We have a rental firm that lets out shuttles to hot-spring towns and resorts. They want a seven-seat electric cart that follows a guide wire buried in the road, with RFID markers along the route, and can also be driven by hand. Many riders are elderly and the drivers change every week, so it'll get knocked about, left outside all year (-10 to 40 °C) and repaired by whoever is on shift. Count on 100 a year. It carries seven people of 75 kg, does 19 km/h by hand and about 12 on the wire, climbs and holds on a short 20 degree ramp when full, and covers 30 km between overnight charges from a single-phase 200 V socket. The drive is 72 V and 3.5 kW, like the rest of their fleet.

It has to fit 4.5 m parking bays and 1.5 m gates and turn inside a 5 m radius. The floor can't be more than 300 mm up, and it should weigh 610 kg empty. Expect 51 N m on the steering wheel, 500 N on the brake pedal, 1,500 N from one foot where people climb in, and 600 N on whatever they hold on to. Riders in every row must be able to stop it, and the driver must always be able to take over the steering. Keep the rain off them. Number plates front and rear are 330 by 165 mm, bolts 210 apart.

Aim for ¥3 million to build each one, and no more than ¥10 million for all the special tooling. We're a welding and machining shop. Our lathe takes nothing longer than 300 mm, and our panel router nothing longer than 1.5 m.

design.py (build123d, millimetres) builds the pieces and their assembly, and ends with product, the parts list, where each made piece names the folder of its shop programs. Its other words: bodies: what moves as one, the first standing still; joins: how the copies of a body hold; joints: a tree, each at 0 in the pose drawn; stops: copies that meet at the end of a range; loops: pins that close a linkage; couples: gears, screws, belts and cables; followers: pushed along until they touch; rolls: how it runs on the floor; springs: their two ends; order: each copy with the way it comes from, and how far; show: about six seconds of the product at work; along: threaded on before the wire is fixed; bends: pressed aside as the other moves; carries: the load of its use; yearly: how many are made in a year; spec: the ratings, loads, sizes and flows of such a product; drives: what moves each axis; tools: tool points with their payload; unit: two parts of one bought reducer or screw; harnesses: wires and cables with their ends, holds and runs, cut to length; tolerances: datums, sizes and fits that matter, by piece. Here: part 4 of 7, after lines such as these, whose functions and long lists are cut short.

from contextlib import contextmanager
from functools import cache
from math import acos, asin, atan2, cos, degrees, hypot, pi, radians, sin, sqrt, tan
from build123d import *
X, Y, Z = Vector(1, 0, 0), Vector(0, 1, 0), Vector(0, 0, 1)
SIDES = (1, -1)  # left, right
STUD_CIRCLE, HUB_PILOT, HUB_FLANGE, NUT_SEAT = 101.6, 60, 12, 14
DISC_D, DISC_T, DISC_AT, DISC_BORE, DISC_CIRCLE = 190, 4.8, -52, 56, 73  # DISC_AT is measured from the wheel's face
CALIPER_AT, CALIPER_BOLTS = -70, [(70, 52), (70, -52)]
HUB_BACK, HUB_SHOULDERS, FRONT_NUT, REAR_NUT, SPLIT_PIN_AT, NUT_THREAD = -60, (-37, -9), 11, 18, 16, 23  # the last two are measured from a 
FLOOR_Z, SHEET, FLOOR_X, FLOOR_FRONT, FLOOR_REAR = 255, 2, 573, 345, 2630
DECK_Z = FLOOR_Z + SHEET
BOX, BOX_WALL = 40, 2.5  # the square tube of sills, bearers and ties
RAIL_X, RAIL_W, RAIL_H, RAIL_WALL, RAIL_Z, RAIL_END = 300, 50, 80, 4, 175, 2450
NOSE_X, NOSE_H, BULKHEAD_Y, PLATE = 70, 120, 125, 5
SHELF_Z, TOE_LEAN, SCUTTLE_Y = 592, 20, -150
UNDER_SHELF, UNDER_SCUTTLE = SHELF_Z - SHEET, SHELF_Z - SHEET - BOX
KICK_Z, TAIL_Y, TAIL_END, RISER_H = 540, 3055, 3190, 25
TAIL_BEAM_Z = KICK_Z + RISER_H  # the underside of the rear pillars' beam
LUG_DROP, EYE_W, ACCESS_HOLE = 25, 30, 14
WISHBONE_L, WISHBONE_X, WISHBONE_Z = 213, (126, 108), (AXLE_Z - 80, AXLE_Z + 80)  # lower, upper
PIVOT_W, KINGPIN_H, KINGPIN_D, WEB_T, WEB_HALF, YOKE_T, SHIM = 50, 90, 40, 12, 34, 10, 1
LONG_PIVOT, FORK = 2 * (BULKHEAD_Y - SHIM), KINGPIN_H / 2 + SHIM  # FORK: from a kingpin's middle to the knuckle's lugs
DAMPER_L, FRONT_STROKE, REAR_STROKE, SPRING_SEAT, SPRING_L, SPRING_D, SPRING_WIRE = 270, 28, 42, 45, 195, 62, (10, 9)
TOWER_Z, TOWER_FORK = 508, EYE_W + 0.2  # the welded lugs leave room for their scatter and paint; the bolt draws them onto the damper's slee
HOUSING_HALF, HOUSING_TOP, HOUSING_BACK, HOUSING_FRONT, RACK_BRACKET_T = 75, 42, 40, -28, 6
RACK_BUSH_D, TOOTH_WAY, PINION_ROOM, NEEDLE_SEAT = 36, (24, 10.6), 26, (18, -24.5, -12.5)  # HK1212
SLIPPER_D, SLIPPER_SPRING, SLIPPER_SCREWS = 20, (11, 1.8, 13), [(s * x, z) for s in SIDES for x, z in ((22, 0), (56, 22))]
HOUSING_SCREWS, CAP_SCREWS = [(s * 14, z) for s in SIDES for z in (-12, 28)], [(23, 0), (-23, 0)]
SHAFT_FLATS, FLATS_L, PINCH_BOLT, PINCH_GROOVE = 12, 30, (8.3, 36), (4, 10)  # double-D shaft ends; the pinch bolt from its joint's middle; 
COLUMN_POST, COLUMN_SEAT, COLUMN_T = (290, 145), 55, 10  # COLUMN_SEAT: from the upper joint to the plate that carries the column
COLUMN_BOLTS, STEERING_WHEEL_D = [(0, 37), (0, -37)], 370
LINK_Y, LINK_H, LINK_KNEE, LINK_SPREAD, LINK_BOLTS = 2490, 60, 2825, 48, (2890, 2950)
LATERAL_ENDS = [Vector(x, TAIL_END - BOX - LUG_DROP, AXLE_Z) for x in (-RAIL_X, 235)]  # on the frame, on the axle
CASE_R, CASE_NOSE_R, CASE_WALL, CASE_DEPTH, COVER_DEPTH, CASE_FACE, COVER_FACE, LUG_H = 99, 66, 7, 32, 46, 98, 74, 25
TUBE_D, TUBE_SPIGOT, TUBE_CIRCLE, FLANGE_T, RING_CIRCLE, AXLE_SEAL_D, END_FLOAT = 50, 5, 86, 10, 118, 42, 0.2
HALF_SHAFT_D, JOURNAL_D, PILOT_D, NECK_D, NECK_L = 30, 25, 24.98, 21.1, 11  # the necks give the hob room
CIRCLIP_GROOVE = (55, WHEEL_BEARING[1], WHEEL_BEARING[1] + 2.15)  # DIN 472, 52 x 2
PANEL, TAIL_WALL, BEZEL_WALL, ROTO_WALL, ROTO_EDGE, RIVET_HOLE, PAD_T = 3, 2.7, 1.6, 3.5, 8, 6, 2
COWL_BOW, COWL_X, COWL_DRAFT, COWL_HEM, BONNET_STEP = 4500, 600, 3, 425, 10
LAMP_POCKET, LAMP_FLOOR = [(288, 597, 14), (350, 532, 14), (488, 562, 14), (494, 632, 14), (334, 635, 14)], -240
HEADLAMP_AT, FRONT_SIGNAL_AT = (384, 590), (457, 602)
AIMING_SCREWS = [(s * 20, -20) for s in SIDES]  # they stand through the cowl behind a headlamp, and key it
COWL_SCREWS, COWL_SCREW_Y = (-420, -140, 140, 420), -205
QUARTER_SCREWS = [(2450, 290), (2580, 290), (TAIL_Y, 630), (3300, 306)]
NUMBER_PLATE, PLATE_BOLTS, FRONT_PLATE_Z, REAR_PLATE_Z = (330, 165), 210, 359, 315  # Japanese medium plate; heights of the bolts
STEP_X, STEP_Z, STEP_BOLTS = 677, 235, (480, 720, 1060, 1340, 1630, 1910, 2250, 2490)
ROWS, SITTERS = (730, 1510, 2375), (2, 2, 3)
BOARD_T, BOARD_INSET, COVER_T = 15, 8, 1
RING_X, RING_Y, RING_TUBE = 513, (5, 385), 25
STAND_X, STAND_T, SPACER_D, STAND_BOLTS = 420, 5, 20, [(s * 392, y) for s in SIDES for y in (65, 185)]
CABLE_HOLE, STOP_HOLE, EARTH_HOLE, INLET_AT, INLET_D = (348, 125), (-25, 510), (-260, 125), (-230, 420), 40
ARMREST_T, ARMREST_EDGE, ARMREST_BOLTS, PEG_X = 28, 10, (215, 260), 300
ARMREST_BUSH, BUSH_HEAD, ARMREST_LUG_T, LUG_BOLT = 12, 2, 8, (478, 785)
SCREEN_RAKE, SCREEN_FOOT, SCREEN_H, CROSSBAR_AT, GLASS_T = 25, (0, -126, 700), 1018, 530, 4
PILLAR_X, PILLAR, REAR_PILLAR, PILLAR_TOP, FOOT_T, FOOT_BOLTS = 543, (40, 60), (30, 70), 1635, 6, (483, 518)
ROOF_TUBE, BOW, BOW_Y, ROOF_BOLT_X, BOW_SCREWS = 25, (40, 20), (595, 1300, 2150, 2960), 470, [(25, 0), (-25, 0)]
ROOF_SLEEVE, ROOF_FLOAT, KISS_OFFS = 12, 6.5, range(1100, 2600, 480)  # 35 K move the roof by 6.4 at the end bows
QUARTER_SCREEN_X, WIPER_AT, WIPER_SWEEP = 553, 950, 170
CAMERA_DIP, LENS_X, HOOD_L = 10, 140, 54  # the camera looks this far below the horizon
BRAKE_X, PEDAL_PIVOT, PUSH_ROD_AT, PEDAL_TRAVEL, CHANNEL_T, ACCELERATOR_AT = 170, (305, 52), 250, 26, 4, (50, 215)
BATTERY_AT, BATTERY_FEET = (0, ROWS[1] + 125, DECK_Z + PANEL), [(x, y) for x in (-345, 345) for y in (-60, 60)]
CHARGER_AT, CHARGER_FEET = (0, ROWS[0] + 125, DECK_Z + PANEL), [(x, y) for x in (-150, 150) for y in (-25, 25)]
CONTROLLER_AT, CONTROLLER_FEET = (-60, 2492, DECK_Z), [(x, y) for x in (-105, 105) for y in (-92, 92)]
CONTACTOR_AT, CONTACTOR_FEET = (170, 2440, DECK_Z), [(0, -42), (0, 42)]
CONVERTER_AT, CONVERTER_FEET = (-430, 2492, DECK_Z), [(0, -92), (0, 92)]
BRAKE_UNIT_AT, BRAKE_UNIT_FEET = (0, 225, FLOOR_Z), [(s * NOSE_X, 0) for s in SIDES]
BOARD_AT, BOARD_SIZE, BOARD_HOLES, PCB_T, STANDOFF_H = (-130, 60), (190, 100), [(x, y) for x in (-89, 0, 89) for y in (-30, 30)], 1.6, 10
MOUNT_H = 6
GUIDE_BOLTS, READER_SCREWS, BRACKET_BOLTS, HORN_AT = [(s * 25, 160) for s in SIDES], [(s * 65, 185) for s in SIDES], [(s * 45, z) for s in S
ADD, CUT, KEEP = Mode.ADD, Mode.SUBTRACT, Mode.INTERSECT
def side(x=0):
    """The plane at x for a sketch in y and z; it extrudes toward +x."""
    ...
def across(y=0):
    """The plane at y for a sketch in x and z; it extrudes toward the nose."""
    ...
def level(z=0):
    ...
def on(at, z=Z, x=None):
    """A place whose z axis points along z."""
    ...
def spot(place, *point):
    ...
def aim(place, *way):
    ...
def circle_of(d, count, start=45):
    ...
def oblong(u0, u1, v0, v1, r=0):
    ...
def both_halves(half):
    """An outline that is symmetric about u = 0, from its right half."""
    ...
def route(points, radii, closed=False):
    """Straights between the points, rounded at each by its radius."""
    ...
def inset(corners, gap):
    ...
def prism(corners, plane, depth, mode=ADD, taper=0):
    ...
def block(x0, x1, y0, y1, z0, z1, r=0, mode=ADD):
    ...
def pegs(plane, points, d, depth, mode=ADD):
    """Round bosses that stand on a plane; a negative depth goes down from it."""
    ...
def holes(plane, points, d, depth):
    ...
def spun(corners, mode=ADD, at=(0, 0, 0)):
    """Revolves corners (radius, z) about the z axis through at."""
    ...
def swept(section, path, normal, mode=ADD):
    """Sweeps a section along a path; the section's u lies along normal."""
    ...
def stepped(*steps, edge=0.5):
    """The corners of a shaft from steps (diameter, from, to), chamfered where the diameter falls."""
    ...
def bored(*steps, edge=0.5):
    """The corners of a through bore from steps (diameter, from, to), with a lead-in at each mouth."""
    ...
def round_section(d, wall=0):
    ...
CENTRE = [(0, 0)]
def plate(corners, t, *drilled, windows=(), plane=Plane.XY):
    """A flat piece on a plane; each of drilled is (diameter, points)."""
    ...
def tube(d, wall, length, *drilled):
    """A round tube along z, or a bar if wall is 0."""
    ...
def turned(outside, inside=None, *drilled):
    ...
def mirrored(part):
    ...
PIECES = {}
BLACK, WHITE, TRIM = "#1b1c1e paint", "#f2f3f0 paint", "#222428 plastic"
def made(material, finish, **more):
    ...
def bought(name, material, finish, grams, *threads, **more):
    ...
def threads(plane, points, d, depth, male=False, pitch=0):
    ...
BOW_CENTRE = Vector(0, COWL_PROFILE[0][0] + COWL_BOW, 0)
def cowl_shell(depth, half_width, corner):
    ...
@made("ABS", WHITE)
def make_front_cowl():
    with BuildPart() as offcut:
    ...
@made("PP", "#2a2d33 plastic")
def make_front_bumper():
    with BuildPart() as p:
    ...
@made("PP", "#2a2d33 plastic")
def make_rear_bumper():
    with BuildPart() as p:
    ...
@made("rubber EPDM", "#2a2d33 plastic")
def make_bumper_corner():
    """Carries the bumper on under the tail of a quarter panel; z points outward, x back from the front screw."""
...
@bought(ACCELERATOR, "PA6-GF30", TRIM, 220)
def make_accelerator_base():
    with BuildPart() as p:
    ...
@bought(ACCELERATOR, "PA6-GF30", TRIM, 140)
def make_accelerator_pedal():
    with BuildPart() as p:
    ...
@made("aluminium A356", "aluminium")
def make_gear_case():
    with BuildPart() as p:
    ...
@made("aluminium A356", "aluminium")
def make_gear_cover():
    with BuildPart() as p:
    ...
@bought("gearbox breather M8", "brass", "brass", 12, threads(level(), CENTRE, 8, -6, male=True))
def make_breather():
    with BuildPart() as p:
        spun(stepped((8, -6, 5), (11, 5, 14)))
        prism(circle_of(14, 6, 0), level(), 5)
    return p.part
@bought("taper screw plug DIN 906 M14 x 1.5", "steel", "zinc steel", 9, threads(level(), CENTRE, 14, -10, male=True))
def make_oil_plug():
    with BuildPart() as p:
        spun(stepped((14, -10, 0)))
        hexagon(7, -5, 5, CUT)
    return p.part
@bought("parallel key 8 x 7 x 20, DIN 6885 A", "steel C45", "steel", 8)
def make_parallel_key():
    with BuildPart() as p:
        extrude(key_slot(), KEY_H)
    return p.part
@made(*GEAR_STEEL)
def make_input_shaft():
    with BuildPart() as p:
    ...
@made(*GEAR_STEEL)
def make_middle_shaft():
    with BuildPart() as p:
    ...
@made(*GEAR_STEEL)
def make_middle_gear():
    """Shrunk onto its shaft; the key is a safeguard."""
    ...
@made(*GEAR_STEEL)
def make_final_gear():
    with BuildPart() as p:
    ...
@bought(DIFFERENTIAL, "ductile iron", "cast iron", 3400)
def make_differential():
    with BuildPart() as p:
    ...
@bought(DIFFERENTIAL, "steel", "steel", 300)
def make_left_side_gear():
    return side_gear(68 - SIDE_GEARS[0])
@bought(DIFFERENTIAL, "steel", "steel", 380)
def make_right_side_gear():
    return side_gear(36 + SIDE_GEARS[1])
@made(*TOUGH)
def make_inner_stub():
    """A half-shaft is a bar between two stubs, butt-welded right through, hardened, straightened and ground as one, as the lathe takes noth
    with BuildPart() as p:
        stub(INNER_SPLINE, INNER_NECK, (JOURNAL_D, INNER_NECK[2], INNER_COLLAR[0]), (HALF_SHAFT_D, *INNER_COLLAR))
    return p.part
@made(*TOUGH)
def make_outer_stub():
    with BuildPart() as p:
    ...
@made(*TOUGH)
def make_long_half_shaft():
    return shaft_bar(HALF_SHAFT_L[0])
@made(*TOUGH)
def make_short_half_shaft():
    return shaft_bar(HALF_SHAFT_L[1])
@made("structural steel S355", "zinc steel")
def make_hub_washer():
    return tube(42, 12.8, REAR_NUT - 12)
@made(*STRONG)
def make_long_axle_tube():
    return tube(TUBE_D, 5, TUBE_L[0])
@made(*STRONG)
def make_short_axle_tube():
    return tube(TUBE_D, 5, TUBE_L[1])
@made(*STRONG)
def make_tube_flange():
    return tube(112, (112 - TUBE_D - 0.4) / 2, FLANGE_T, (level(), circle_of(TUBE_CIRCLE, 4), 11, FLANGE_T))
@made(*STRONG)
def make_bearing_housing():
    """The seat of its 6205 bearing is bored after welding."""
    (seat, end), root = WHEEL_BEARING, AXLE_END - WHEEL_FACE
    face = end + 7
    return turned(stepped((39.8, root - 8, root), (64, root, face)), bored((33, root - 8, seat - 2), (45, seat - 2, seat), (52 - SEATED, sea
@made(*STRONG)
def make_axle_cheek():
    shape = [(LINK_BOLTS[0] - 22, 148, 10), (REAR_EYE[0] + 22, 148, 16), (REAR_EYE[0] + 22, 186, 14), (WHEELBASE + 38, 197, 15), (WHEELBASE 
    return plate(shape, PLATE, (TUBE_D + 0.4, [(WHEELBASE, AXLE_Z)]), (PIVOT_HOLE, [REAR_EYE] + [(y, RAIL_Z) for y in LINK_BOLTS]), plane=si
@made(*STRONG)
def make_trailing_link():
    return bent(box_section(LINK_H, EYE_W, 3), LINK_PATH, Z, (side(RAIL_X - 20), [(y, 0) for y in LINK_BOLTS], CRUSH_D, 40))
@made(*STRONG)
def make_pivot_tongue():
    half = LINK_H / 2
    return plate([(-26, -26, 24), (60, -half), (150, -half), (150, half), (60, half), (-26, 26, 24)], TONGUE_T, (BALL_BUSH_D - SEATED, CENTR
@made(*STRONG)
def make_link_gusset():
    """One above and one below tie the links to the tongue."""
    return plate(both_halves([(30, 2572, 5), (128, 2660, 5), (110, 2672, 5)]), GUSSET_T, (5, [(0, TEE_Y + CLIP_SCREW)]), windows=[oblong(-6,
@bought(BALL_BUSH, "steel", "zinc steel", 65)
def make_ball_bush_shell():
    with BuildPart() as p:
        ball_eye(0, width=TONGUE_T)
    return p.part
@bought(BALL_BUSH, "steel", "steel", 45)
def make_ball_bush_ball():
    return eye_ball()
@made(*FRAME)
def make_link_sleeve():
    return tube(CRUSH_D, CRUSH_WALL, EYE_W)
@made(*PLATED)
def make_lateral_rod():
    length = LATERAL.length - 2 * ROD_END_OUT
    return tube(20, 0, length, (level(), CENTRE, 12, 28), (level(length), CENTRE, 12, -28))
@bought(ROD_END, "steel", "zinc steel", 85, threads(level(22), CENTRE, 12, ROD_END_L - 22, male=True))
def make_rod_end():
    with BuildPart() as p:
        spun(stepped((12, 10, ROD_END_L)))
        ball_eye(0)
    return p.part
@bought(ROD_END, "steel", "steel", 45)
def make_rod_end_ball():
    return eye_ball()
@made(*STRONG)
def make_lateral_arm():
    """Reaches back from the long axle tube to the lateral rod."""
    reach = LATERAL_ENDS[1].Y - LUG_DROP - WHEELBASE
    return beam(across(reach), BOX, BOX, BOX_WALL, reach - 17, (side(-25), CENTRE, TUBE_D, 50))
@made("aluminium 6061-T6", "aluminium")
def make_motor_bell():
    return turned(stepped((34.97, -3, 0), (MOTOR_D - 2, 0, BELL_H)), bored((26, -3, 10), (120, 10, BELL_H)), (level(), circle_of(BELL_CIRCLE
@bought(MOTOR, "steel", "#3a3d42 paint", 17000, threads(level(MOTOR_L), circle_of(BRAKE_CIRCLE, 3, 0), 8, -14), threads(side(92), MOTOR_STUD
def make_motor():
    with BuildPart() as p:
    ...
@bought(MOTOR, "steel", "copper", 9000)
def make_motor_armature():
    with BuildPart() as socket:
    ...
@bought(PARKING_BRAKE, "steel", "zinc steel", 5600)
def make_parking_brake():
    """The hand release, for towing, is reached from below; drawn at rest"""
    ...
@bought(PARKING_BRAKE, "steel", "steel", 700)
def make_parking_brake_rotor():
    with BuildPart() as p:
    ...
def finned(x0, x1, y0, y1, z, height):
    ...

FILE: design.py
BATTERY_STUDS, BATTERY_H = [(285, -24), (285, 36)], 235


@bought("lithium-ion battery pack 74.6 V 74 Ah, 20 cells in series, with BMS protection, thermistors, 175 A slow fuse and service disconnect", "steel", "#2f3236 paint", 68000,
        threads(level(BATTERY_H), BATTERY_STUDS, 8, 16, male=True))
def make_battery():
    with BuildPart() as p:
        prism([(-95, 0), (95, 0), (95, 175), (190, 215), (190, BATTERY_H + 35, 8), (-95, BATTERY_H + 35, 8)], side(-300), 600)
        block(190, 300, -100, 200, BATTERY_H, 300, mode=CUT)
        for _, y in BATTERY_FEET[:2]:
            block(-360, 360, y - 18, y + 18, 0, 5, 6)
        pegs(level(BATTERY_H), BATTERY_STUDS, 8, 16)
        block(215, 285, 110, 150, BATTERY_H, BATTERY_H + 28, 6)  # service disconnect
        holes(level(), BATTERY_FEET, 9, 5)
    return p.part


CHARGER_EARTH = (-150, 0)


@bought("onboard battery charger, 200 V AC in, 84 V 12 A out, with fan, fused inlet, earth stud and thermal cut-out", "aluminium", "#d9a400 paint", 4500, threads(level(5), [CHARGER_EARTH], 6, 12, male=True))
def make_charger():
    with BuildPart() as p:
        block(-162, 162, -45, 45, 0, 5, 4)
        block(-135, 135, -80, 80, 0, 80, 10)
        finned(-119, 119, -70, 70, 80, 18)
        pegs(level(5), [CHARGER_EARTH], 6, 12)
        holes(level(), CHARGER_FEET, 6.6, 5)
    return p.part


@bought("mains charging inlet 250 V 16 A, 2P + E, IP44, with spring flap and a switch that opens with the cord in", "PA6", TRIM, 120, threads(level(), CENTRE, INLET_D, -16, male=True))
def make_charging_inlet():
    with BuildPart() as p:
        spun(stepped((INLET_D - 2, -36, -16), (INLET_D, -16, 0), (58, 0, 6), (52, 6, 16), edge=0.8))
        block(-14, 14, 22, 34, 0, 18, 3)  # the flap's hinge
    return p.part


def panel_nut(d, flats):
    return plate(circle_of(flats / cos(pi / 6), 6, 0), 6, (d, CENTRE))


@bought("plastic lock nut M40 x 1.5", "PA6", TRIM, 6, threads(level(), CENTRE, INLET_D, 6))
def make_inlet_nut():
    return panel_nut(INLET_D, 50)


CONTROLLER_STUDS, CONTROLLER_H = {"B+": (85, -52), "B-": (85, -5), "A1": (60, 52), "A2": (10, 52)}, 75


@bought("traction motor controller 72 V 350 A with precharge, field and 24 V brake outputs, key and interlock inputs, CAN with terminator", "aluminium", "#2e7d3a plastic", 4200, threads(level(CONTROLLER_H), CONTROLLER_STUDS.values(), 8, 16, male=True))
def make_traction_controller():
    with BuildPart() as p:
        block(-118, 118, -104, 104, 0, 8, 8)
        block(-112, 112, -76, 76, 8, CONTROLLER_H, 12)
        pegs(level(CONTROLLER_H), CONTROLLER_STUDS.values(), 8, 16)
        holes(level(), CONTROLLER_FEET, 6.6, 8)
    return p.part


CONTACTOR_STUDS = [(18, 0), (-18, 0)]


@bought("main contactor 80 V 200 A, coil 12 V 8 W", "PBT-GF30", TRIM, 600, threads(level(CONTROLLER_H), CONTACTOR_STUDS, 8, 16, male=True))
def make_contactor():
    with BuildPart() as p:
        block(-20, 20, -52, 52, 0, 8, 8)
        pegs(level(), CENTRE, 60, CONTROLLER_H)
        pegs(level(CONTROLLER_H), CONTACTOR_STUDS, 8, 16)
        holes(level(), CONTACTOR_FEET, 6.6, 8)
    return p.part


@bought("DC-DC converter 72 V to 12 V 500 W, with fused outputs and a key circuit fused at 2 A", "aluminium", "aluminium", 1800)
def make_converter():
    with BuildPart() as p:
        block(-30, 30, -102, 102, 0, 8, 8)
        block(-60, 60, -78, 78, 0, 55, 6)
        finned(-49, 49, -70, 10, 55, 14)
        holes(level(), CONVERTER_FEET, 6.6, 8)
    return p.part


@bought("hydraulic brake pressure unit, two separate circuits, each open to the pedal without current, 12 V 100 W gear motor, with driver, pressure sensors and stop input, CAN", "aluminium", "aluminium", 2600)
def make_brake_actuator():
    with BuildPart() as p:
        block(-85, 85, -20, 20, 0, 6, 6)
        block(-45, 45, -40, 40, 0, 70, 4)
        pegs(level(70), [(-10, 0)], 62, 75)
        holes(level(), BRAKE_UNIT_FEET, 6.6, 6)
    return p.part


@bought("guide wire sensor bar, three potted coils with amplifier, 12 V", "PA6", TRIM, 900)
def make_guide_sensor():
    with BuildPart() as p:
        prism(both_halves([(185, 115, 5), (185, 148, 5), (60, 148, 8), (45, 176, 5)]), across(), 40)
        holes(across(), GUIDE_BOLTS, 6.6, 40)
    return p.part


@bought("road marker reader, RFID, 12 V, CAN", "PA6", TRIM, 600)
def make_marker_reader():
    with BuildPart() as p:
        prism(oblong(-78, 78, 170, 200, 6), across(5), 5)
        block(-52, 52, 0, 110, 135, 200, 3)
        holes(across(5), READER_SCREWS, 6.6, 5)
    return p.part


@made("FR4", "green")
def make_control_board():
    w, d = BOARD_SIZE
    return plate(oblong(-w / 2, w / 2, -d / 2, d / 2), PCB_T, (3.2, BOARD_HOLES))


LENSES = Pos(0, -81, -16.5) * Rot(X=SCREEN_RAKE + CAMERA_DIP)  # from the back of the header


@bought("stereo camera, 280 mm base, 60 x 45 degree field, on a 35 degree bracket, with vision processor, 12 V 8 W, CAN with terminator", "aluminium", TRIM, 900)
def make_stereo_camera():
    """Both lenses look through wiped glass, 75 below the parked blade, and see the road from 1.7 m before the bumper."""
    with BuildPart() as p:
        prism(oblong(-166, 166, -27, 27, 12), Plane(LENSES).offset(-42), 42)
        block(-125, 125, -66, 12, -5, 0, 5)
        pegs(Plane(LENSES), [(s * LENS_X, 0) for s in SIDES], 36, HOOD_L)
        holes(Plane(LENSES).offset(HOOD_L), [(s * LENS_X, 0) for s in SIDES], 30, -6)
        holes(level(), [(s * 110, 0) for s in SIDES], 5.5, -5)
    return p.part


WIPER = f"wiper gear motor 12 V 20 W, {WIPER_SWEEP} degree sweep, self-parking"
WIPER_TOP = HEADER_AT[0] - BOX / 2 - WIPER_AT


@bought(WIPER, "zinc", TRIM, 750, threads(across(WIPER_TOP), [(s * 40, HEADER_AT[1]) for s in SIDES], 6, 12))
def make_wiper_motor():
    with BuildPart() as p:
        block(-85, 85, -34, WIPER_TOP, -47, -8, 8)
        pegs(level(-8), CENTRE, 13, 16)
        holes(level(-30), CENTRE, 8.06, 40)
        holes(level(-30), CENTRE, 30, 6.2)
        holes(across(WIPER_TOP), [(s * 40, HEADER_AT[1]) for s in SIDES], 6, 12)
    return p.part


@bought(WIPER, "steel", "steel", 50)
def make_wiper_spindle():
    with BuildPart() as p:
        spun(stepped((29, -29.9, -23.9), (8, -23.9, 24)))
        block(3, 5, -5, 5, 12, 24, mode=CUT)
    return p.part


@bought("wiper arm with 300 mm blade", "steel", BLACK, 160)
def make_wiper_arm():
    with BuildPart() as p:
        pegs(level(12), CENTRE, 22, 16)
        prism([(0, -7), (260, -3), (260, 3), (0, 7)], level(19), 6)
        prism([(100, 2.5), (400, 2.5), (400, 9), (250, 20), (100, 9)], across(3), 6)
        holes(level(12), CENTRE, 8, 12)
        block(3, 5, -4, 4, 12, 24)
    return p.part


STUD = threads(level(), CENTRE, 12, -12, male=True)  # lamps, mirrors and switches stand on a hollow M12 stud, through which their leads run; a lead gets its plug once the nut is on


def stud():
    pegs(level(), CENTRE, 12, -12)


def round_lamp(d, height):
    with BuildPart() as p:
        spun([(0, 0), (d / 2, 0), (d / 2, height - 5), (d / 2 - 3, height - 5), (d / 4, height, d / 2), (0, height)])
        stud()
    return p.part


HEADLAMP = "LED headlamp 80 mm, with two screws that aim its reflector, 12 V 15 W"


@bought(HEADLAMP, "aluminium", "chrome", 260, STUD)
def make_headlamp():
    with BuildPart() as p:
        spun([(0, 0), (40, 0), (40, 32), (36, 32), (24, 12, 20), (9, 10), (8, 22, 6), (0, 22)])
        pegs(level(), AIMING_SCREWS, 7.8, -10)
        stud()
    return p.part


@bought(HEADLAMP, "PC", "clear", 30)
def make_headlamp_lens():
    return turned([(36, 32), (40, 32), (26, 45, 40), (0, 45), (0, 42), (25, 42, 37)])


def lamp_cup(wall, corner):
    with BuildPart() as p:
        prism(inset(LAMP_POCKET, 0.8 + wall), across(LAMP_FLOOR - wall), 90, taper=-4)
        fillet(p.faces().sort_by(Axis.Y)[-1].edges(), corner)
    return p.part


@made("ASA", TRIM)
def make_left_lamp_bezel():
    """Lines the cowl's pocket; the lamps' studs clamp it there."""
    with BuildPart() as p:
        add(lamp_cup(0, 4.5))
        add(lamp_cup(BEZEL_WALL, 1.3), mode=CUT)
        add(cowl_shell(PANEL, COWL_X, 35), mode=KEEP)
        holes(across(LAMP_FLOOR), [HEADLAMP_AT, FRONT_SIGNAL_AT], 12.5, BEZEL_WALL)
        holes(across(LAMP_FLOOR), shifted(AIMING_SCREWS, HEADLAMP_AT), 8.5, BEZEL_WALL)
    return p.part


@made("ASA", TRIM)
def make_right_lamp_bezel():
    return mirrored(make_left_lamp_bezel())


@bought("LED turn signal lamp 54 mm, amber, 12 V 3 W", "PC", "#f08a1c plastic", 60, STUD)
def make_front_signal():
    return round_lamp(54, 26)


@bought("LED turn signal lamp 56 mm, clear lens, 12 V 3 W", "PC", "#b8babd plastic", 60, STUD)
def make_rear_signal():
    return round_lamp(56, 16)


@bought("LED stop and tail lamp 90 mm, 12 V 4 W", "PC", "#c0281e plastic", 130, STUD)
def make_tail_lamp():
    return round_lamp(90, 22)


@made("rubber EPDM", "black rubber")
def make_tail_lamp_pad():
    return tube(96, (96 - 12.5) / 2, PAD_T)


@bought("LED reversing lamp 62 mm, on a barbed push-in stem, 12 V 3 W", "PC", "#d0d2d4 plastic", 70)
def make_reversing_lamp():
    return round_lamp(62, 28)


@bought("LED number plate lamp on a barbed push-in stem, 12 V 1 W", "PC", TRIM, 50)
def make_plate_lamp():
    with BuildPart() as p:
        prism([(-45, 0), (45, 0), (38, 45, 30), (-38, 45, 30)], across(14), 24)
        stud()
    return p.part


@bought("LED side turn signal lamp 62 x 42, amber, 12 V 2 W", "PC", "#f0641c plastic", 40, STUD)
def make_side_signal():
    with BuildPart() as p:
        prism(oblong(-31, 31, -21, 21, 9), level(), 14, taper=12)
        stud()
    return p.part


@made("rubber EPDM", "black rubber")
def make_side_signal_pad():
    return plate(both_halves([(18, -44, 12), (38, -20, 20), (38, 34, 12)]), PAD_T, (12.5, CENTRE))


@bought("LED high stop lamp 240 mm, 12 V 3 W", "PC", "#c0281e plastic", 150)
def make_high_stop_lamp():
    with BuildPart() as p:
        block(-120, 120, -15, 25, -32, 0, 8)
        holes(level(), BOW_SCREWS, 5.5, -4)
        holes(level(-4), BOW_SCREWS, 12, -28)
    return p.part


@bought("red reflector 50 mm with M6 stud", "acrylic", "#d01818 plastic", 16, threads(level(), CENTRE, 6, -12, male=True))
def make_reflector():
    return turned([(0, -12), (3, -12), (3, 0), (25, 0), (25, 7, 3), (0, 7)])


@bought("rubber buffer 70 x 50 with M6 stud", "rubber", "black rubber", 190, threads(level(), CENTRE, 6, -12, male=True))
def make_buffer():
    return turned([(0, -12), (3, -12), (3, 0), (30, 0), (36, 50, 18), (6, 50), (6, 40), (0, 40)])


@bought("disc horn 12 V 3 A", "steel", BLACK, 220, STUD)
def make_horn():
    return round_lamp(72, 28)


@bought("control panel with start button, direction, lamp, horn and wiper switches and charge indicator, 12 V, CAN", "ABS", "#c9cacc plastic", 200, STUD)
def make_control_panel():
    with BuildPart() as p:
        block(-70, 70, -40, 40, 0, 8, 12)
        spun(stepped((44, 8, 13), (28, 13, 18), edge=2), at=(35, 8, 0))
        block(-18, 2, -26, 26, 8, 10, 2)
        pegs(level(8), [(-45, v) for v in (-22, 0, 22)], 14, 7)
        pegs(level(), [PANEL_PEG], 5.3, -6)
        stud()
    return p.part


@bought("key switch 80 V 2 A", "zinc", "chrome", 70, STUD)
def make_key_switch():
    with BuildPart() as p:
        spun(stepped((28, 0, 16), edge=2))
        prism(oblong(-11, 11, 14, 42, 6), side(-1.5), 3)
        stud()
    return p.part


def door_mirror(s):
    with BuildPart() as head:
        prism(oblong(-50, 50, 0, 175, 24), Plane((0, 62, 106), (0.26 * s, 0, 0.97), (-0.97, 0, 0.26 * s)).offset(-14), 28)
        fillet(head.edges(), 8)
    with BuildPart() as p:
        pegs(level(), CENTRE, 26, 8)
        swept(round_section(14), route([(0, 0, 4), (0, 0, 106), (0, 75, 106)], (0, 25, 0)), X)
        add(head.part)
        stud()
    return p.part


@bought("rear-view mirror 100 x 175 on arm, left", "ABS", TRIM, 450, STUD)
def make_left_mirror():
    return door_mirror(1)


@bought("rear-view mirror 100 x 175 on arm, right", "ABS", TRIM, 450, STUD)
def make_right_mirror():
    return door_mirror(-1)


@bought("inside rear-view mirror 210 x 60 on stalk", "ABS", TRIM, 250)
def make_inside_mirror():
    with BuildPart() as p:
        block(-36, 36, -14, 14, -4, 0, 8)
        swept(round_section(14), route([(0, 0, -2), (0, 0, -75), (0, -105, -75)], (0, 25, 0)), X)
        prism(oblong(-105, 105, -125, -65, 20), across(-100), 22)
        holes(level(), BOW_SCREWS, 5.5, -4)
    return p.part


STOP_BUTTON = "emergency stop station, yellow box, 40 mm mushroom, twist release, 1 NC 6 A"


@bought(STOP_BUTTON, "PC", "#f2b705 plastic", 150, threads(level(), [(26, 0), (-26, 0)], 6, 12))
def make_stop_box():
    with BuildPart() as p:
        block(-38, 38, -34, 34, 0, 55, 8)
        holes(level(), [(26, 0), (-26, 0)], 6, 12)
    return p.part


@bought(STOP_BUTTON, "PA6", "red plastic", 20)
def make_stop_button():
    return turned([(0, 55), (14, 55), (14, 72), (20, 74), (20, 88, 8), (0, 90)])


@bought("emergency stop button for a 22 mm hole, 40 mm mushroom, twist release, 1 NC 6 A, IP65", "PA6", "red plastic", 60, threads(level(), CENTRE, 22, -14, male=True))
def make_dash_stop_button():
    return turned([(0, -36), (10, -36), (10, -14), (11, -14), (11, 0), (16, 0), (16, 10), (12, 10), (12, 17), (20, 19), (20, 31, 8), (0, 33)])


@bought("plastic lock nut M22 x 1.5", "PA6", TRIM, 2.5, threads(level(), CENTRE, 22, 6))
def make_button_nut():
    return panel_nut(22, 30)


def grommet(hole, bore, panel, lip=3):
    r = hole / 2
    return turned([(bore / 2, -panel - 2, 1), (r + lip, -panel - 2), (r + lip, -panel), (r, -panel), (r, 0), (r + lip, 0), (r + lip, 2), (bore / 2, 2, 1)])


@bought("rubber grommet, 42 mm hole, 35 bore, 2 mm panel", "rubber EPDM", "black rubber", 8, flexible=True)
def make_grommet():
    return grommet(42, 35, SHEET)


@bought("rubber grommet, 32 mm hole, 27 bore, 3 mm panel", "rubber EPDM", "black rubber", 5, flexible=True)
def make_member_grommet():
    return grommet(32, 27, 3)


@bought("rubber grommet, 32 mm hole, 22 bore, 2 mm panel", "rubber EPDM", "black rubber", 5, flexible=True)
def make_wall_grommet():
    return grommet(32, 22, SHEET, lip=2)


@bought("blind rubber grommet, 40 mm hole, 3 mm panel", "rubber EPDM", "black rubber", 12, flexible=True)
def make_blanking_grommet():
    return turned(stepped((INLET_D + 6, -PANEL - 2, -PANEL), (INLET_D + 0.5, -PANEL, 0), (INLET_D + 6, 0, 2)))


@bought("rubber grommet, 16 mm hole, 10 bore, 2 mm panel", "rubber EPDM", "black rubber", 2, flexible=True)
def make_pillar_grommet():
    return grommet(16, 10, 2, lip=1.5)


@bought("insulating boot for an M8 stud and a 50 mm2 cable lug", "rubber EPDM", "#e2621b plastic", 9)
def make_terminal_boot():
    with BuildPart() as p:
        spun([(0, 0), (13, 0), (13, 20, 4), (0, 20)])
        block(0, 24, -10, 10, 0, 15)
        holes(level(), CENTRE, 22, 13)
        block(0, 24, -8, 8, 0, 13, mode=CUT)
        holes(level(), CENTRE, 7.7, 17)
    return p.part


@bought("cable tie mount 20 x 20, for bonding with structural acrylic", "PA6", TRIM, 1.5)
def make_tie_mount():
    with BuildPart() as p:
        block(-10, 10, -10, 10, 0, 2, 2)
        block(-5, 5, -4, 4, 2, MOUNT_H)
        block(-2.7, 2.7, -4, 4, 2, 4, mode=CUT)
    return p.part


# ---------------------------------------------------------------- standard parts

FLATS = {6: 10, 8: 13, 10: 16, 12: 18, 16: 24}
HEAD_H = {6: 4, 8: 5.3, 10: 6.4, 12: 7.5}
NUT_H = {6: 5.2, 8: 6.8, 10: 8.4, 12: 10.8, 16: 14.8}
BEARINGS = {6002: (15, 32, 9), 6007: (35, 62, 14), 6204: (20, 47, 14), 6205: (25, 52, 15), "NJ204": (20, 47, 14)}
NAMED_BEARINGS = {6007: ("ball bearing 6007, 35 x 62 x 14", 55, 95), "NJ204": ("cylindrical roller bearing NJ204 E, 20 x 47 x 14, 22 kN static", 35, 75)}  # grams of the inner and the outer ring
STANDARDS = {"Bolt": "ISO4017", "Cap screw": "ISO4762", "Button screw": "ISO7380", "Pan screw": "ISO7045", "Tapping screw": "TAPPING", "Lock nut": "ISO7040", "Thin nut": "ISO4035", "Clinch stud": "STUD", "Dowel": "ISO2338", "Standoff": "STANDOFF"}


def hexagon(flats, z, height, mode=ADD):
    prism(circle_of(flats / cos(pi / 6), 6, 0), level(z), height, mode)


def make_bolt(d, length):
    with BuildPart() as p:
        pegs(level(), CENTRE, d, -length)
        hexagon(FLATS[d], 0, HEAD_H[d])
    return p.part


def make_cap_screw(d, length):
    with BuildPart() as p:
        spun(stepped((d, -length, 0), (FLATS[d], 0, d), edge=0.3))
        hexagon({6: 5, 8: 6}[d], d / 2, d, CUT)
    return p.part


def make_button_screw(d, length):
    with BuildPart() as p:
        spun([(0, -length), (d / 2, -length), (d / 2, 0), (0.875 * d, 0), (0.875 * d, 0.12 * d), (0.68 * d, 0.38 * d), (0.38 * d, 0.55 * d), (0, 0.55 * d)])
        hexagon({6: 4, 8: 5}[d], 0.2 * d, d, CUT)
    return p.part


def make_pan_screw(d, length, point=0.1):
    with BuildPart() as p:
        spun([(0, -length), (d / 2 - point * d / 2, -length), (d / 2, point * d - length), (d / 2, 0), (0.95 * d, 0), (0.95 * d, 0.48 * d), (0.63 * d, 0.82 * d), (0, 0.82 * d)])
        for u, v in ((0.45, 0.09), (0.09, 0.45)):
            block(-u * d, u * d, -v * d, v * d, 0.4 * d, d, mode=CUT)
    return p.part


def make_tapping_screw(d, length):
    return make_pan_screw(d, length, point=0.8)


def make_lock_nut(d):
    with BuildPart() as p:
        hexagon(FLATS[d], 0, NUT_H[d])
        pegs(level(NUT_H[d]), CENTRE, 0.88 * FLATS[d], 0.3 * d)
        holes(level(), CENTRE, d, 2 * d)
    return p.part


def make_thin_nut(d):
    with BuildPart() as p:
        hexagon(FLATS[d], 0, d / 2)
        holes(level(), CENTRE, d, d)
    return p.part


@bought("castle nut DIN 935 M16", "steel", "zinc steel", 38, threads(level(), CENTRE, 16, 19))
def make_castle_nut():
    with BuildPart() as p:
        hexagon(FLATS[16], 0, 13)
        pegs(level(13), CENTRE, 22, 6)
        holes(level(), CENTRE, 16, 19)
        for turn in (0, 60, 120):
            prism(oblong(-15, 15, -2.25, 2.25), level(13).rotated((0, 0, turn)), 6, CUT)
    return p.part

@bought("split pin ISO 1234 4 x 32, opened after fitting", "mild steel", "zinc steel", 3.5, set=True)
def make_split_pin():
    """It lies along x, with its legs spread behind the nut."""
    with BuildPart() as p:
        pegs(side(-12), CENTRE, 3.6, 24.5)
        pegs(level(-1.5), [(-15, 0)], 7, 3)
        holes(level(-1.5), [(-15, 0)], 3.5, 3)
        prism([(11.5, 1.5), (15, 8), (16.5, 7.2), (12.6, 0), (16.5, -7.2), (15, -8), (11.5, -1.5)], level(-1.5), 3)
    return p.part


def make_clinch_stud(d, length):
    """Its ribbed head sinks flush into the sheet"""
    return turned([(0, 0), (d / 2, 0), (d / 2, length - 0.6), (d / 2 - 0.6, length), (0, length)])


def make_dowel(d, length):
    return turned(stepped((d, 0, length), edge=0.4))


def make_standoff(d, length):
    return tube(4.2, (4.2 - d) / 2, length)


def make_inner_ring(number):
    bore, outside, width = BEARINGS[number]
    return tube(bore + 0.32 * (outside - bore), 0.16 * (outside - bore), width)


def make_outer_ring(number):
    bore, outside, width = BEARINGS[number]
    return tube(outside, 0.34 * (outside - bore) - 0.05, width)


@bought("bore circlip DIN 472 52 x 2, groove 55 x 2.15", "spring steel", "blackened steel", 8.8, flexible=True)
def make_circlip():
    with BuildPart() as p:
        pegs(level(), CENTRE, CIRCLIP_GROOVE[0], 2)
        holes(level(), [(0, -0.9)], 47.4, 2)
        block(-10, 10, -25.5, -20, 0, 2, 1)
        block(-3.8, 3.8, -30, 0, 0, 2, mode=CUT)
        holes(level(), both_halves([(6.5, -22.5)]), 2.5, 2)
    return p.part


def make_spring_pin(d, length):
    with BuildPart() as p:
        spun(stepped((d, -length / 2, length / 2)))
        holes(level(-length / 2), CENTRE, d - 2, length)
        block(-0.3, 0.3, -d, 0, -length / 2, length / 2, mode=CUT)
    return p.part


@bought("flanged screw-in insert for wood, M6 x 13", "zinc", "zinc", 2.3, threads(level(-2.8), CENTRE, 6, -9), [{"male": True, "d": 12, "pitch": -3.5, "from": [0, 0, 0], "to": [0, 0, -11.8]}])
def make_wood_insert():
    with BuildPart() as p:
        spun(stepped((12, -11.8, 0), (14, 0, 1.2), edge=0.3))
        holes(level(), CENTRE, 6, -12)
        hexagon(6.2, -2.8, 4, CUT)
    return p.part


def tube_plug(w, h, wall):
    corners = oblong(-w / 2, w / 2, -h / 2, h / 2, 4)
    with BuildPart() as p:
        prism(corners, level(), 4)
        prism(inset(corners, wall + 1.2), level(), -13)
        for z in (-3, -6, -9, -12):
            prism(inset(corners, wall), level(z), 1)
    return p.part


@bought("ribbed tube plug 25 x 25", "LDPE", TRIM, 4)
def make_carrier_plug():
    return tube_plug(25, 25, 2)


@bought("ribbed tube plug 40 x 20", "LDPE", TRIM, 5)
def make_bow_plug():
    return tube_plug(*BOW, 2)


@bought("ribbed tube plug 40 x 40", "LDPE", TRIM, 9)
def make_sill_plug():
    return tube_plug(BOX, BOX, BOX_WALL)


@bought("blind rivet nut M6, reduced head, steel", "steel", "zinc steel", 4, threads(level(), CENTRE, 6, -14))
def make_rivet_nut():
    with BuildPart() as p:
        pegs(level(), CENTRE, 9, -14)
        holes(level(), CENTRE, 6, -14)
    return p.part


@bought("slotted blind rivet nut M6 for plastics, with flange and four legs that spread to 24, steel", "steel", "zinc steel", 4.2, threads(level(-5), CENTRE, 6, -9))
def make_roof_insert():
    return turned(stepped((9, -14, 0), (ROOF_SLEEVE, 0, INSERT_FLANGE), edge=0.2), bored((6, -14, -5), (7, -5, INSERT_FLANGE), edge=0.1))


@bought("push-in trim rivet with ribbed stem, for a 6 mm hole", "PA6", TRIM, 0.8)
def make_trim_rivet():
    return turned([(0, -12), (2, -12), (RIVET_HOLE / 2, -10), (RIVET_HOLE / 2, 0), (8, 0), (8, 1), (4, 3), (0, 3)])


def shaft_seal(bore, outside):
    r, rim = bore / 2, outside / 2
    return turned([(r, 0), (rim, 0), (rim, 7), (rim - 1.5, 7), (rim - 1.5, 1.5), (r + 1.5, 1.5), (r + 1.5, 5), (r, 5)])


@bought("radial shaft seal 20 x 35 x 7, NBR", "rubber NBR", "black rubber", 8)
def make_input_seal():
    return shaft_seal(20, 35)


@bought("radial shaft seal 25 x 42 x 7, NBR", "rubber NBR", "black rubber", 11)
def make_axle_seal():
    return shaft_seal(JOURNAL_D, AXLE_SEAL_D)


@bought("radial shaft seal 35 x 47 x 7, NBR", "rubber NBR", "black rubber", 10)
def make_hub_seal():
    return shaft_seal(35, 47)


@bought("fluted beech dowel 10 x 30", "beech", "beech", 2)
def make_seat_peg():
    return turned(stepped((10, -15, 15), edge=1))


# ---------------------------------------------------------------- assembly: each copy's place, body, joins and way in, in the order of work

PLACES, BODIES, JOINS, ORDER = {}, {"frame": []}, [], []
JOINTS, LOOPS, STOPS, SPRINGS = [], [], [], []
WORK = [(ORDER, "frame")]  # the steps and the body that are being worked on
BOLT_LENGTHS = (16, 20, 25, 30, 35, 40, 45, 50, 55, 60, 65, 70, 80, 90, 100, 110, 120, 130, 280)


def also(piece, place, body=None, **joins):
    """Adds a copy to the last step, and joins it to others: weld=..., press=... Gives its name."""
    steps, current = WORK[-1]
    PLACES.setdefault(piece, []).append(place)
    copy = f"{piece}-{len(PLACES[piece])}"
    BODIES.setdefault(body or current, []).append(copy)
    steps[-1]["put"].append(copy)
    JOINS.extend([copy, other, kind] for kind, others in joins.items() for other in ([others] if isinstance(others, str) else others))
    return copy


def coming(way):
    """A step's way in: one move, several from its place outward, a word for how it gets there in place, or a turn and a path."""
    if isinstance(way, (str, dict)):
        return {"in_place": way} if isinstance(way, str) else way
    return {"path": way} if isinstance(way, list) else {"from": way.normalized(), "travel": way.length}


def put(piece, place, way=Z * 300, body=None, **joins):
    WORK[-1][0].append({"put": [], **coming(way)})
    return also(piece, place, body, **joins)


@contextmanager
def bench(name, way, body=None):
    """A sub-assembly that is built aside and then comes in as one."""
    steps, current = WORK[-1]
    steps += [{"group": name, "steps": []}, {"put": [f"@{name}"], **coming(way)}]
    WORK.append((steps[-2]["steps"], body or current))
    yield
    WORK.pop()

def standard(kind, d, length=None):
    size = ("" if kind in ("Tapping screw", "Dowel") else "M") + f"{d}" + (f"x{length}" if length else "")
    PIECES[f"{kind} {size}"] = {"bought": f"{STANDARDS[kind]} {size}"}
    return f"{kind} {size}"


def pattern(place, points, z=0):
    return [place * Pos(u, v, z) for u, v in points]


def body_of(copy):
    return next(name for name, members in BODIES.items() if copy in members)


def place_of(copy):
    piece, number = copy.rsplit("-", 1)
    return PLACES[piece][int(number) - 1]


def screws(kind, d, length, places, body=None, then=()):
    """Screws in tapped metal go in with threadlocker. then: the further moves out, where a screw isn't in the open once it has left its hole."""
    return [put(standard(kind, d, length), place, [aim(place) * (length + 5), *then], body) for place in places]


def nuts(kind, d, places, body=None, then=()):
    return [put(standard(kind, d), place, [aim(place) * (2 * d + 4), *then], body) for place in places]


def bolts(d, grip, places, body=None, kind="Bolt", then=(), nut_then=()):
    """Through-bolts with lock nuts; each place is on the face under the head."""
    screws(kind, d, next(n for n in BOLT_LENGTHS if n >= grip + NUT_H[d] + 0.3 * d), places, body, then)
    nuts("Lock nut", d, [place * Pos(Z=-grip) * OVER for place in places], body, nut_then)


def sleeves(piece, places, box_tube):
    """Welded through a box tube, so that a bolt can't crush it."""
    for place in places:
        put(piece, place, aim(place) * 60, weld=box_tube)


def seat_ring(row, **joins):
    ring = put("Seat ring", Pos(Y=row), **joins)
    sleeves("Ring sleeve", [on((s * (RING_X - RING_TUBE), row + y, RING_Z), X * s) for s in SIDES for y in ARMREST_BOLTS], ring)
    return ring


def armrest_bolts(row, points, steel):
    places = [on((s * (RING_X + ARMREST_T), row + y, z), X * s) for s in SIDES for y, z in points]
    for place in places:
        put("Armrest bush", place, aim(place) * 60)
    bolts(8, BUSH_HEAD + ARMREST_T + steel, [place * Pos(Z=BUSH_HEAD) for place in places], kind="Button screw")


def rivet_nuts(places, wall, piece="Rivet nut"):
    for place in places:
        put(piece, place, aim(place) * 30, crimp=wall)
    return places


def trim_rivets(places, panel):
    for place in places:
        put("Trim rivet", place, aim(place) * 30, press=panel)


def bearing(number, place, way, inner, outer):
    """inner and outer: the body that each ring belongs to, and the copy that it is pressed into or onto, if any."""
    name, *grams = NAMED_BEARINGS.get(number, [f"BEARING {number}"])
    for k, race in enumerate(("Inner", "Outer")):
        PIECES[f"{race} ring {number}"] = {"bought": name, **({"material": "bearing steel", "grams": grams[k]} if grams else {})}
    return put(f"Inner ring {number}", place, way, inner[0], press=inner[1:]), also(f"Outer ring {number}", place, outer[0], press=outer[1:])


def gear_bearings(number, place, z, shaft):
    """A gear shaft's two bearings: the case's at z, and the cover's."""
    for at, way in ((z, X), (-COVER_DEPTH - 14, -X)):
        bearing(number, place * Pos(Z=at), way * 100, [body_of(shaft), shaft], ["rear axle"])


def on_stud(piece, place, panel=PANEL, pad=False):
    if pad:
        put(f"{piece} pad", place, aim(place) * 120)
    copy = put(piece, place * Pos(Z=PAD_T * pad), aim(place) * 120)
    nuts("Thin nut", 12, [place * Pos(Z=-panel) * OVER])
    return copy


def cross_pin(place, shaft, body=None, length=28):
    """A 5 mm pin along the place's x axis, through a hub and its shaft."""
    piece = f"Spring pin 5x{length}"
    PIECES[piece] = {"bought": f"spring pin 5 x {length}, heavy duty, ISO 8752", "material": "spring steel", "finish": "blackened steel"}
    return put(piece, place * Rot(Y=90), aim(place, 60, 0, 0), body, press=shaft)


def bushed(sleeve, place, width, core, core_body, bush="Pivot bush"):
    """Two flanged bushes in a sleeve, and the tube that they turn on."""
    for end in (place, place * OVER):
        put(bush, end * Pos(Z=width / 2 - 3), aim(end) * 40, press=sleeve)
    put(core, place * Pos(Z=-width / 2), aim(place) * (width + 10), core_body)


def shims(place, width, way, body):
    for end in (place, place * OVER):
        put("Pivot shim", end * Pos(Z=width / 2), way, body)


def pinch(yoke, shaft, then=()):
    """The bolt that draws a joint's slit yoke shut; it lies in the shaft's groove, so that the shaft can't slide out."""
    screws("Cap screw", 8, 25, [place_of(yoke) * on((PINCH_BOLT[0], -12, PINCH_BOLT[1]), -Y)], body_of(yoke), then)
    JOINS.append([yoke, shaft, "clamp"])


def hub_nut(place, body):
    put("Castle nut", place, aim(place) * 40, body)
    put("Split pin", place * Pos(Z=SPLIT_PIN_AT), [aim(place, -25.5, 0, 0), aim(place) * 40], body)


def pipe_fixing(piece, place, lug_t):
    copy = put(piece, place, aim(place) * 40)
    screws("Pan screw", 5, 8 if lug_t < 2 else 10, [place * Pos(CLIP_SCREW, 0, lug_t)])
    return copy


def hinge(name, parent, at, axis, moves=None, kind="hinge", **more):
    JOINTS.append({"name": name, "type": kind, "on": parent, "moves": moves or name, "at": at, "axis": axis, **more})


def wishbone(body, place, upright, ears=()):
    out = aim(place, 1, 0, 0)
    inner, outer = (on(spot(place, x, 0, 0), -Y) for x in (0, WISHBONE_L))
    with bench(body, out * 400, body):
        hoop = put("Wishbone hoop", place)
        long = put("Long sleeve", inner * Pos(Z=3 - LONG_PIVOT / 2), out * -50, weld=hoop)
        short = put("Short sleeve", outer * Pos(Z=3 - PIVOT_W / 2), out * 50, weld=hoop)
        put("Wishbone gusset", place, Z * -50, weld=[hoop, short])
        for t in ears:
            put("Damper ear", place * Pos(Y=t * RIB_Y), Z * 50, weld=[hoop, short])
        bushed(long, inner, LONG_PIVOT, "Long crush tube", "frame")
        bushed(short, outer, PIVOT_W, "Short crush tube", upright)
    shims(inner, LONG_PIVOT, out * 150, "frame")
    bolts(12, 2 * (BULKHEAD_Y + PLATE), [inner * Pos(Z=BULKHEAD_Y + PLATE)])


def eye_bolt(eye, pin, body, width=EYE_W):
    bolts(12, width + 2 * PLATE, [on(eye + pin * (width / 2 + PLATE), pin)], body)


def coil_over(corner, end, stroke, lower, upper, pin, arm, way, balls=False):
    """A damper with its spring between an eye on the frame and one on the arm. balls: its eyes are ball joints."""
    place = on(lower, upper - lower, pin.cross(upper - lower))
    rod, body = f"{corner} damper rod", f"{corner} damper"
    with bench(f"{corner} coil-over", way, body):
        spring = put(f"{end} spring", place * Pos(Z=SPRING_SEAT), body="frame")
        pair = [put(f"{end} damper body", place, aim(place) * 300), also(f"{end} damper rod", place, rod)]
        for z, fork in ((0, arm), (DAMPER_L, "frame")) if balls else ():
            also(f"{end} damper ball", place * Pos(Z=z), fork)
        for under in (0, 9):  # the second nut locks the first
            put("Spring seat", place * Pos(Z=SPRING_SEAT - under), aim(place) * -70)
    eye_bolt(upper, pin, "frame", EYE_W if balls else TOWER_FORK)
    hinge(rod, "frame", upper, aim(place) if balls else pin, kind="ball" if balls else "hinge")
    hinge(body, rod, lower, aim(place), kind="slide", range=[-stroke, stroke])
    LOOPS.append({"between": [body, arm], "at": lower, **({"type": "ball"} if balls else {"axis": pin})})
    SPRINGS.append({"copy": spring, "from": [body, spot(place, 0, 0, SPRING_SEAT)], "to": [rod, spot(place, 0, 0, SPRING_SEAT + SPRING_L)]})
    return pair


def swing(pivot, lower, upper, stroke):
    """An arm's range, from rebound to bump, that its damper's stroke allows."""
    a, b = (lower - pivot).length, (upper - pivot).length
    rest, out, home = (degrees(acos((a * a + b * b - c * c) / (2 * a * b))) for c in (DAMPER_L, DAMPER_L + stroke, DAMPER_L - stroke))
    return [rest - out, rest - home]


def disc_and_studs(on_hub, face):
    for turn in range(0, 360, 90):
        put("Wheel stud", face * Rot(Z=turn) * Pos(X=STUD_CIRCLE / 2), aim(face) * -90, press=on_hub)
    put("Brake disc", face * Pos(Z=DISC_AT), aim(face) * -60)
    screws("Button screw", 8, 16, pattern(face * Pos(Z=DISC_AT) * OVER, circle_of(DISC_CIRCLE, 4)))


def caliper(face, body):
    put("Caliper", face, aim(face, 120, 0, 0), body)
    screws("Bolt", 8, 16, pattern(face * Pos(Z=CALIPER_AT) * OVER, CALIPER_BOLTS), body)


def number_plate(place, bumper):
    fixings = rivet_nuts(pattern(place, [(s * PLATE_BOLTS / 2, 0) for s in SIDES]), bumper)
    put("Number plate", place, aim(place) * 80)
    screws("Bolt", 6, 12, [hole * Pos(Z=1.2) for hole in fixings])


def upholstered(kind, place, inserts=()):
    board = put(f"{kind} board", place)
    for hole in pattern(place, inserts, BOARD_T):
        put("Wood insert", hole, aim(place) * 30)
    pad = put(f"{kind} foam", place, aim(place) * 60, glue=board)
    put(f"{kind} cover", place, aim(place) * 150, glue=pad)
    return board


HOME, OVER = Location(), Rot(X=180)
HANDS = dict(zip(SIDES, ("left", "right")))
BEARERS = sorted([600, 1250, 2000, 2340] + [row + y for row in ROWS[:2] for _, y in STAND_BOLTS[:2]])
FEET = [(s * x, 0) for s in SIDES for x in FOOT_BOLTS]

# The frame, MIG-welded in a jig
front_member = put("Front member", Pos(0, FLOOR_FRONT + RAIL_W / 2, FLOOR_Z - NOSE_H / 2))
rails = [put("Main rail", Pos(s * RAIL_X, RAIL_END, RAIL_Z), Y * 50, weld=front_member) for s in SIDES]
bearers = [put("Floor bearer", Pos(0, y, FLOOR_Z - BOX / 2), weld=rails) for y in BEARERS]
for x, y in [hole for row in ROWS[:2] for hole in shifted(STAND_BOLTS, (0, row))] + shifted(BATTERY_FEET, BATTERY_AT):
    sleeves("Bearer sleeve", [Pos(x, y, FLOOR_Z - BOX)], bearers[BEARERS.index(y)])
sills = [put("Sill", Pos(s * (FLOOR_X - BOX / 2), FLOOR_REAR, FLOOR_Z - BOX / 2), X * s * 80, weld=[front_member, *bearers]) for s in SIDES]
for s, sill, rail in zip(SIDES, sills, rails):
    sleeves("Bearer sleeve", [on((s * (FLOOR_X - BOX), y, STEP_Z), X * s) for y in STEP_BOLTS], sill)
    put("Rail cap", Pos(s * RAIL_X, RAIL_END, RAIL_Z), Y * 50, weld=rail)
pivot_member = put("Pivot member", Pos(0, RAIL_END - PIVOT_MEMBER[0] / 2, RAIL_Z - PIVOT_MEMBER[1] / 2), Z * -100, weld=rails)
for s in SIDES:
    put("Link lug", Pos(s * RIB_Y, LINK_Y, RAIL_Z), weld=pivot_member)
bearers.append(put("Floor bearer", Pos(0, 2545, FLOOR_Z - BOX / 2), weld=sills))
nose_rails = [put("Nose rail", Pos(s * NOSE_X, FLOOR_FRONT, FLOOR_Z - NOSE_H / 2), weld=front_member) for s in SIDES]
rear_bulkhead = put("Bulkhead", Pos(Y=BULKHEAD_Y + PLATE / 2), Y * -50, weld=nose_rails)
ties = [put("Nose tie", Pos(s * NOSE_X, 0, FLOOR_Z - NOSE_H + BOX / 2), Y * -50, weld=rear_bulkhead) for s in SIDES]
put("Rack bracket", HOME, weld=ties)
towers = [put("Nose tie", Pos(s * TOWER_EYE.X, 0, TOWER_Z), Y * -50, weld=rear_bulkhead) for s in SIDES]
for s, tower in zip(SIDES, towers):
    for t in SIDES:
        put("Damper lug", Pos(s * TOWER_EYE.X, t * (TOWER_FORK + PLATE) / 2, TOWER_EYE.Z), X * s * 80, weld=tower)
front_bulkhead = put("Bulkhead", Pos(Y=-BULKHEAD_Y - PLATE / 2), Y * -50, weld=ties + towers)
scuttle = put("Pillar beam", Pos(0, SCUTTLE_Y, UNDER_SHELF - BOX / 2), Y * -50, weld=front_bulkhead)
sleeves("Beam sleeve", pattern(Pos(Y=SCUTTLE_Y), FEET, UNDER_SCUTTLE), scuttle)
column_bearer = put("Column bearer", Pos(*COLUMN_POST, UNDER_SHELF - BOX / 2), weld=scuttle)
sleeves("Beam sleeve", pattern(Pos(*COLUMN_POST), COLUMN_BOLTS, UNDER_SCUTTLE), column_bearer)
posts = [put("Kick post", Pos(s * RAIL_X, RAIL_END - RAIL_H / 2, RAIL_Z + RAIL_H / 2), weld=rail) for s, rail in zip(SIDES, rails)]
floor = put("Floor", Pos(Z=FLOOR_Z), Z * 400, weld=[front_member, *sills, *bearers])
toe_board = put("Toe board", HOME, weld=[floor, scuttle, rear_bulkhead, column_bearer])
put("Pedal channel", TOE * Pos(X=-BRAKE_X), [aim(TOE) * -20, Z * -600], weld=toe_board)
EARTH = Pos(EARTH_HOLE[0], ROWS[0] + EARTH_HOLE[1], DECK_Z)
earth_stud = put(standard("Clinch stud", 6, 16), EARTH * Pos(Z=-SHEET), Z * -200, press=floor)
bay_wall = put("Bay wall", Pos(Y=FLOOR_REAR), weld=floor)
rear_rails = [put("Rear rail", Pos(s * RAIL_X, TAIL_END, KICK_Z - RAIL_H / 2), weld=[post, bay_wall]) for s, post in zip(SIDES, posts)]
for s, post, rail in zip(SIDES, posts, rear_rails):
    put("Rail cap", on((s * RAIL_X, RAIL_END - RAIL_H / 2, KICK_Z), -Y, X), weld=post)
    put("Rail cap", Pos(s * RAIL_X, TAIL_END, KICK_Z - RAIL_H / 2), Y * 50, weld=rail)
hangers = [put("Bumper hanger", Pos(s * RAIL_X, TAIL_END - BOX / 2, KICK_Z - RAIL_H), Y * 80, weld=rail) for s, rail in zip(SIDES, rear_rails)]
put("Bumper bar", Pos(Y=TAIL_END + PLATE), Y * 50, weld=hangers)
for s in SIDES:
    put("Damper lug", on(LATERAL_ENDS[0] + Z * s * RIB_Y, Y, X), Y * -50, weld=hangers[1])
risers = [put("Beam riser", Pos(s * RAIL_X, TAIL_Y, KICK_Z), weld=rail) for s, rail in zip(SIDES, rear_rails)]
tail_beam = put("Pillar beam", Pos(0, TAIL_Y, TAIL_BEAM_Z + BOX / 2), weld=risers)
sleeves("Beam sleeve", pattern(Pos(Y=TAIL_Y), FEET, TAIL_BEAM_Z), tail_beam)
put("Tail bearer", HOME, weld=tail_beam)
put("Heel board", Pos(Y=RAIL_END - RAIL_H), Z * 400, weld=posts)
seat_ring(ROWS[2], weld=posts + rear_rails)
for s, rail, rear_rail in zip(SIDES, rails, rear_rails):
    put("Arch gusset", Pos(X=s * (FLOOR_X - 1.5)), X * s * 50, weld=[toe_board, front_member])
    put("Member cap", Pos(s * (FLOOR_X - 1.5), FLOOR_FRONT + RAIL_W / 2, FLOOR_Z - NOSE_H / 2), X * s * 50, weld=front_member)
    put("Pedal lug", TOE * Pos(X=s * 7 - BRAKE_X), aim(TOE) * 100, weld=toe_board)
    for t in SIDES:
        put("Damper lug", Pos(s * RAIL_X + t * RIB_Y, *RAIL_EYE) * Rot(Z=90), Z * -100, weld=rear_rail)
    for y, _ in QUARTER_SCREWS[:2]:
        put("Panel bracket", Pos(s * FLOOR_X, y, DECK_Z) * Rot(Z=-90 * s), X * s * 80, weld=floor)
for x in COWL_SCREWS:
    put("Cowl bracket", Pos(BOW_CENTRE) * Rot(Z=degrees(asin(x / COWL_BOW))) * Pos(-BOW_CENTRE), weld=toe_board)

# Steering gear
with bench("steering gear", [aim(RACK, 0, -1, 0), X * 700]):
    housing = put("Rack housing", RACK)
    rack_ends = [RACK * on((0, 0, 0), X * s, Y) for s in SIDES]
    rack_bushes = [put("Rack bush", end * Pos(Z=HOUSING_HALF), aim(end) * 40, press=housing) for end in rack_ends]
    for place in pattern(RACK, PINIONS, NEEDLE_SEAT[1]):
        put("Needle bearing", place, COLUMN_UP * 100, press=housing)
    put("Rack", RACK, X * 350, "rack")
    for at, body in zip(PINIONS, ("pinion", "steering")):
        pinion = put("Steering pinion", RACK * Pos(*at), COLUMN_UP * 100, body)
        bearing(6002, RACK * Pos(*at, HOUSING_TOP - 9), COLUMN_UP * 100, [body, pinion], ["frame", housing])
    front = RACK * across(HOUSING_FRONT).location
    for place in pattern(front * OVER, SLIPPERS):
        put("Rack slipper", place, aim(front) * 40)
        SPRINGS.append({"copy": put("Slipper spring", place, aim(front) * 40), "from": ["frame", place.position], "to": ["frame", spot(place, 0, 0, SLIPPER_SPRING[2])]})
    put("Slipper cover", front, aim(front) * 40)
    screws("Cap screw", 6, 12, pattern(front, SLIPPER_SCREWS, 3))
    cap, actuator = pattern(RACK, PINIONS, HOUSING_TOP)
    put("Steering motor", actuator, COLUMN_UP * 100)
    also("Steering motor output", actuator, "steering")
    screws("Cap screw", 6, 35, pattern(actuator, CAP_SCREWS, ACTUATOR_H))
    put("Pinion cap", cap, COLUMN_UP * 100)
    put("Torque sensor", cap * Pos(Z=3), COLUMN_UP * 100)
    screws("Button screw", 6, 25, pattern(cap, CAP_SCREWS, 3 + SENSOR_H))
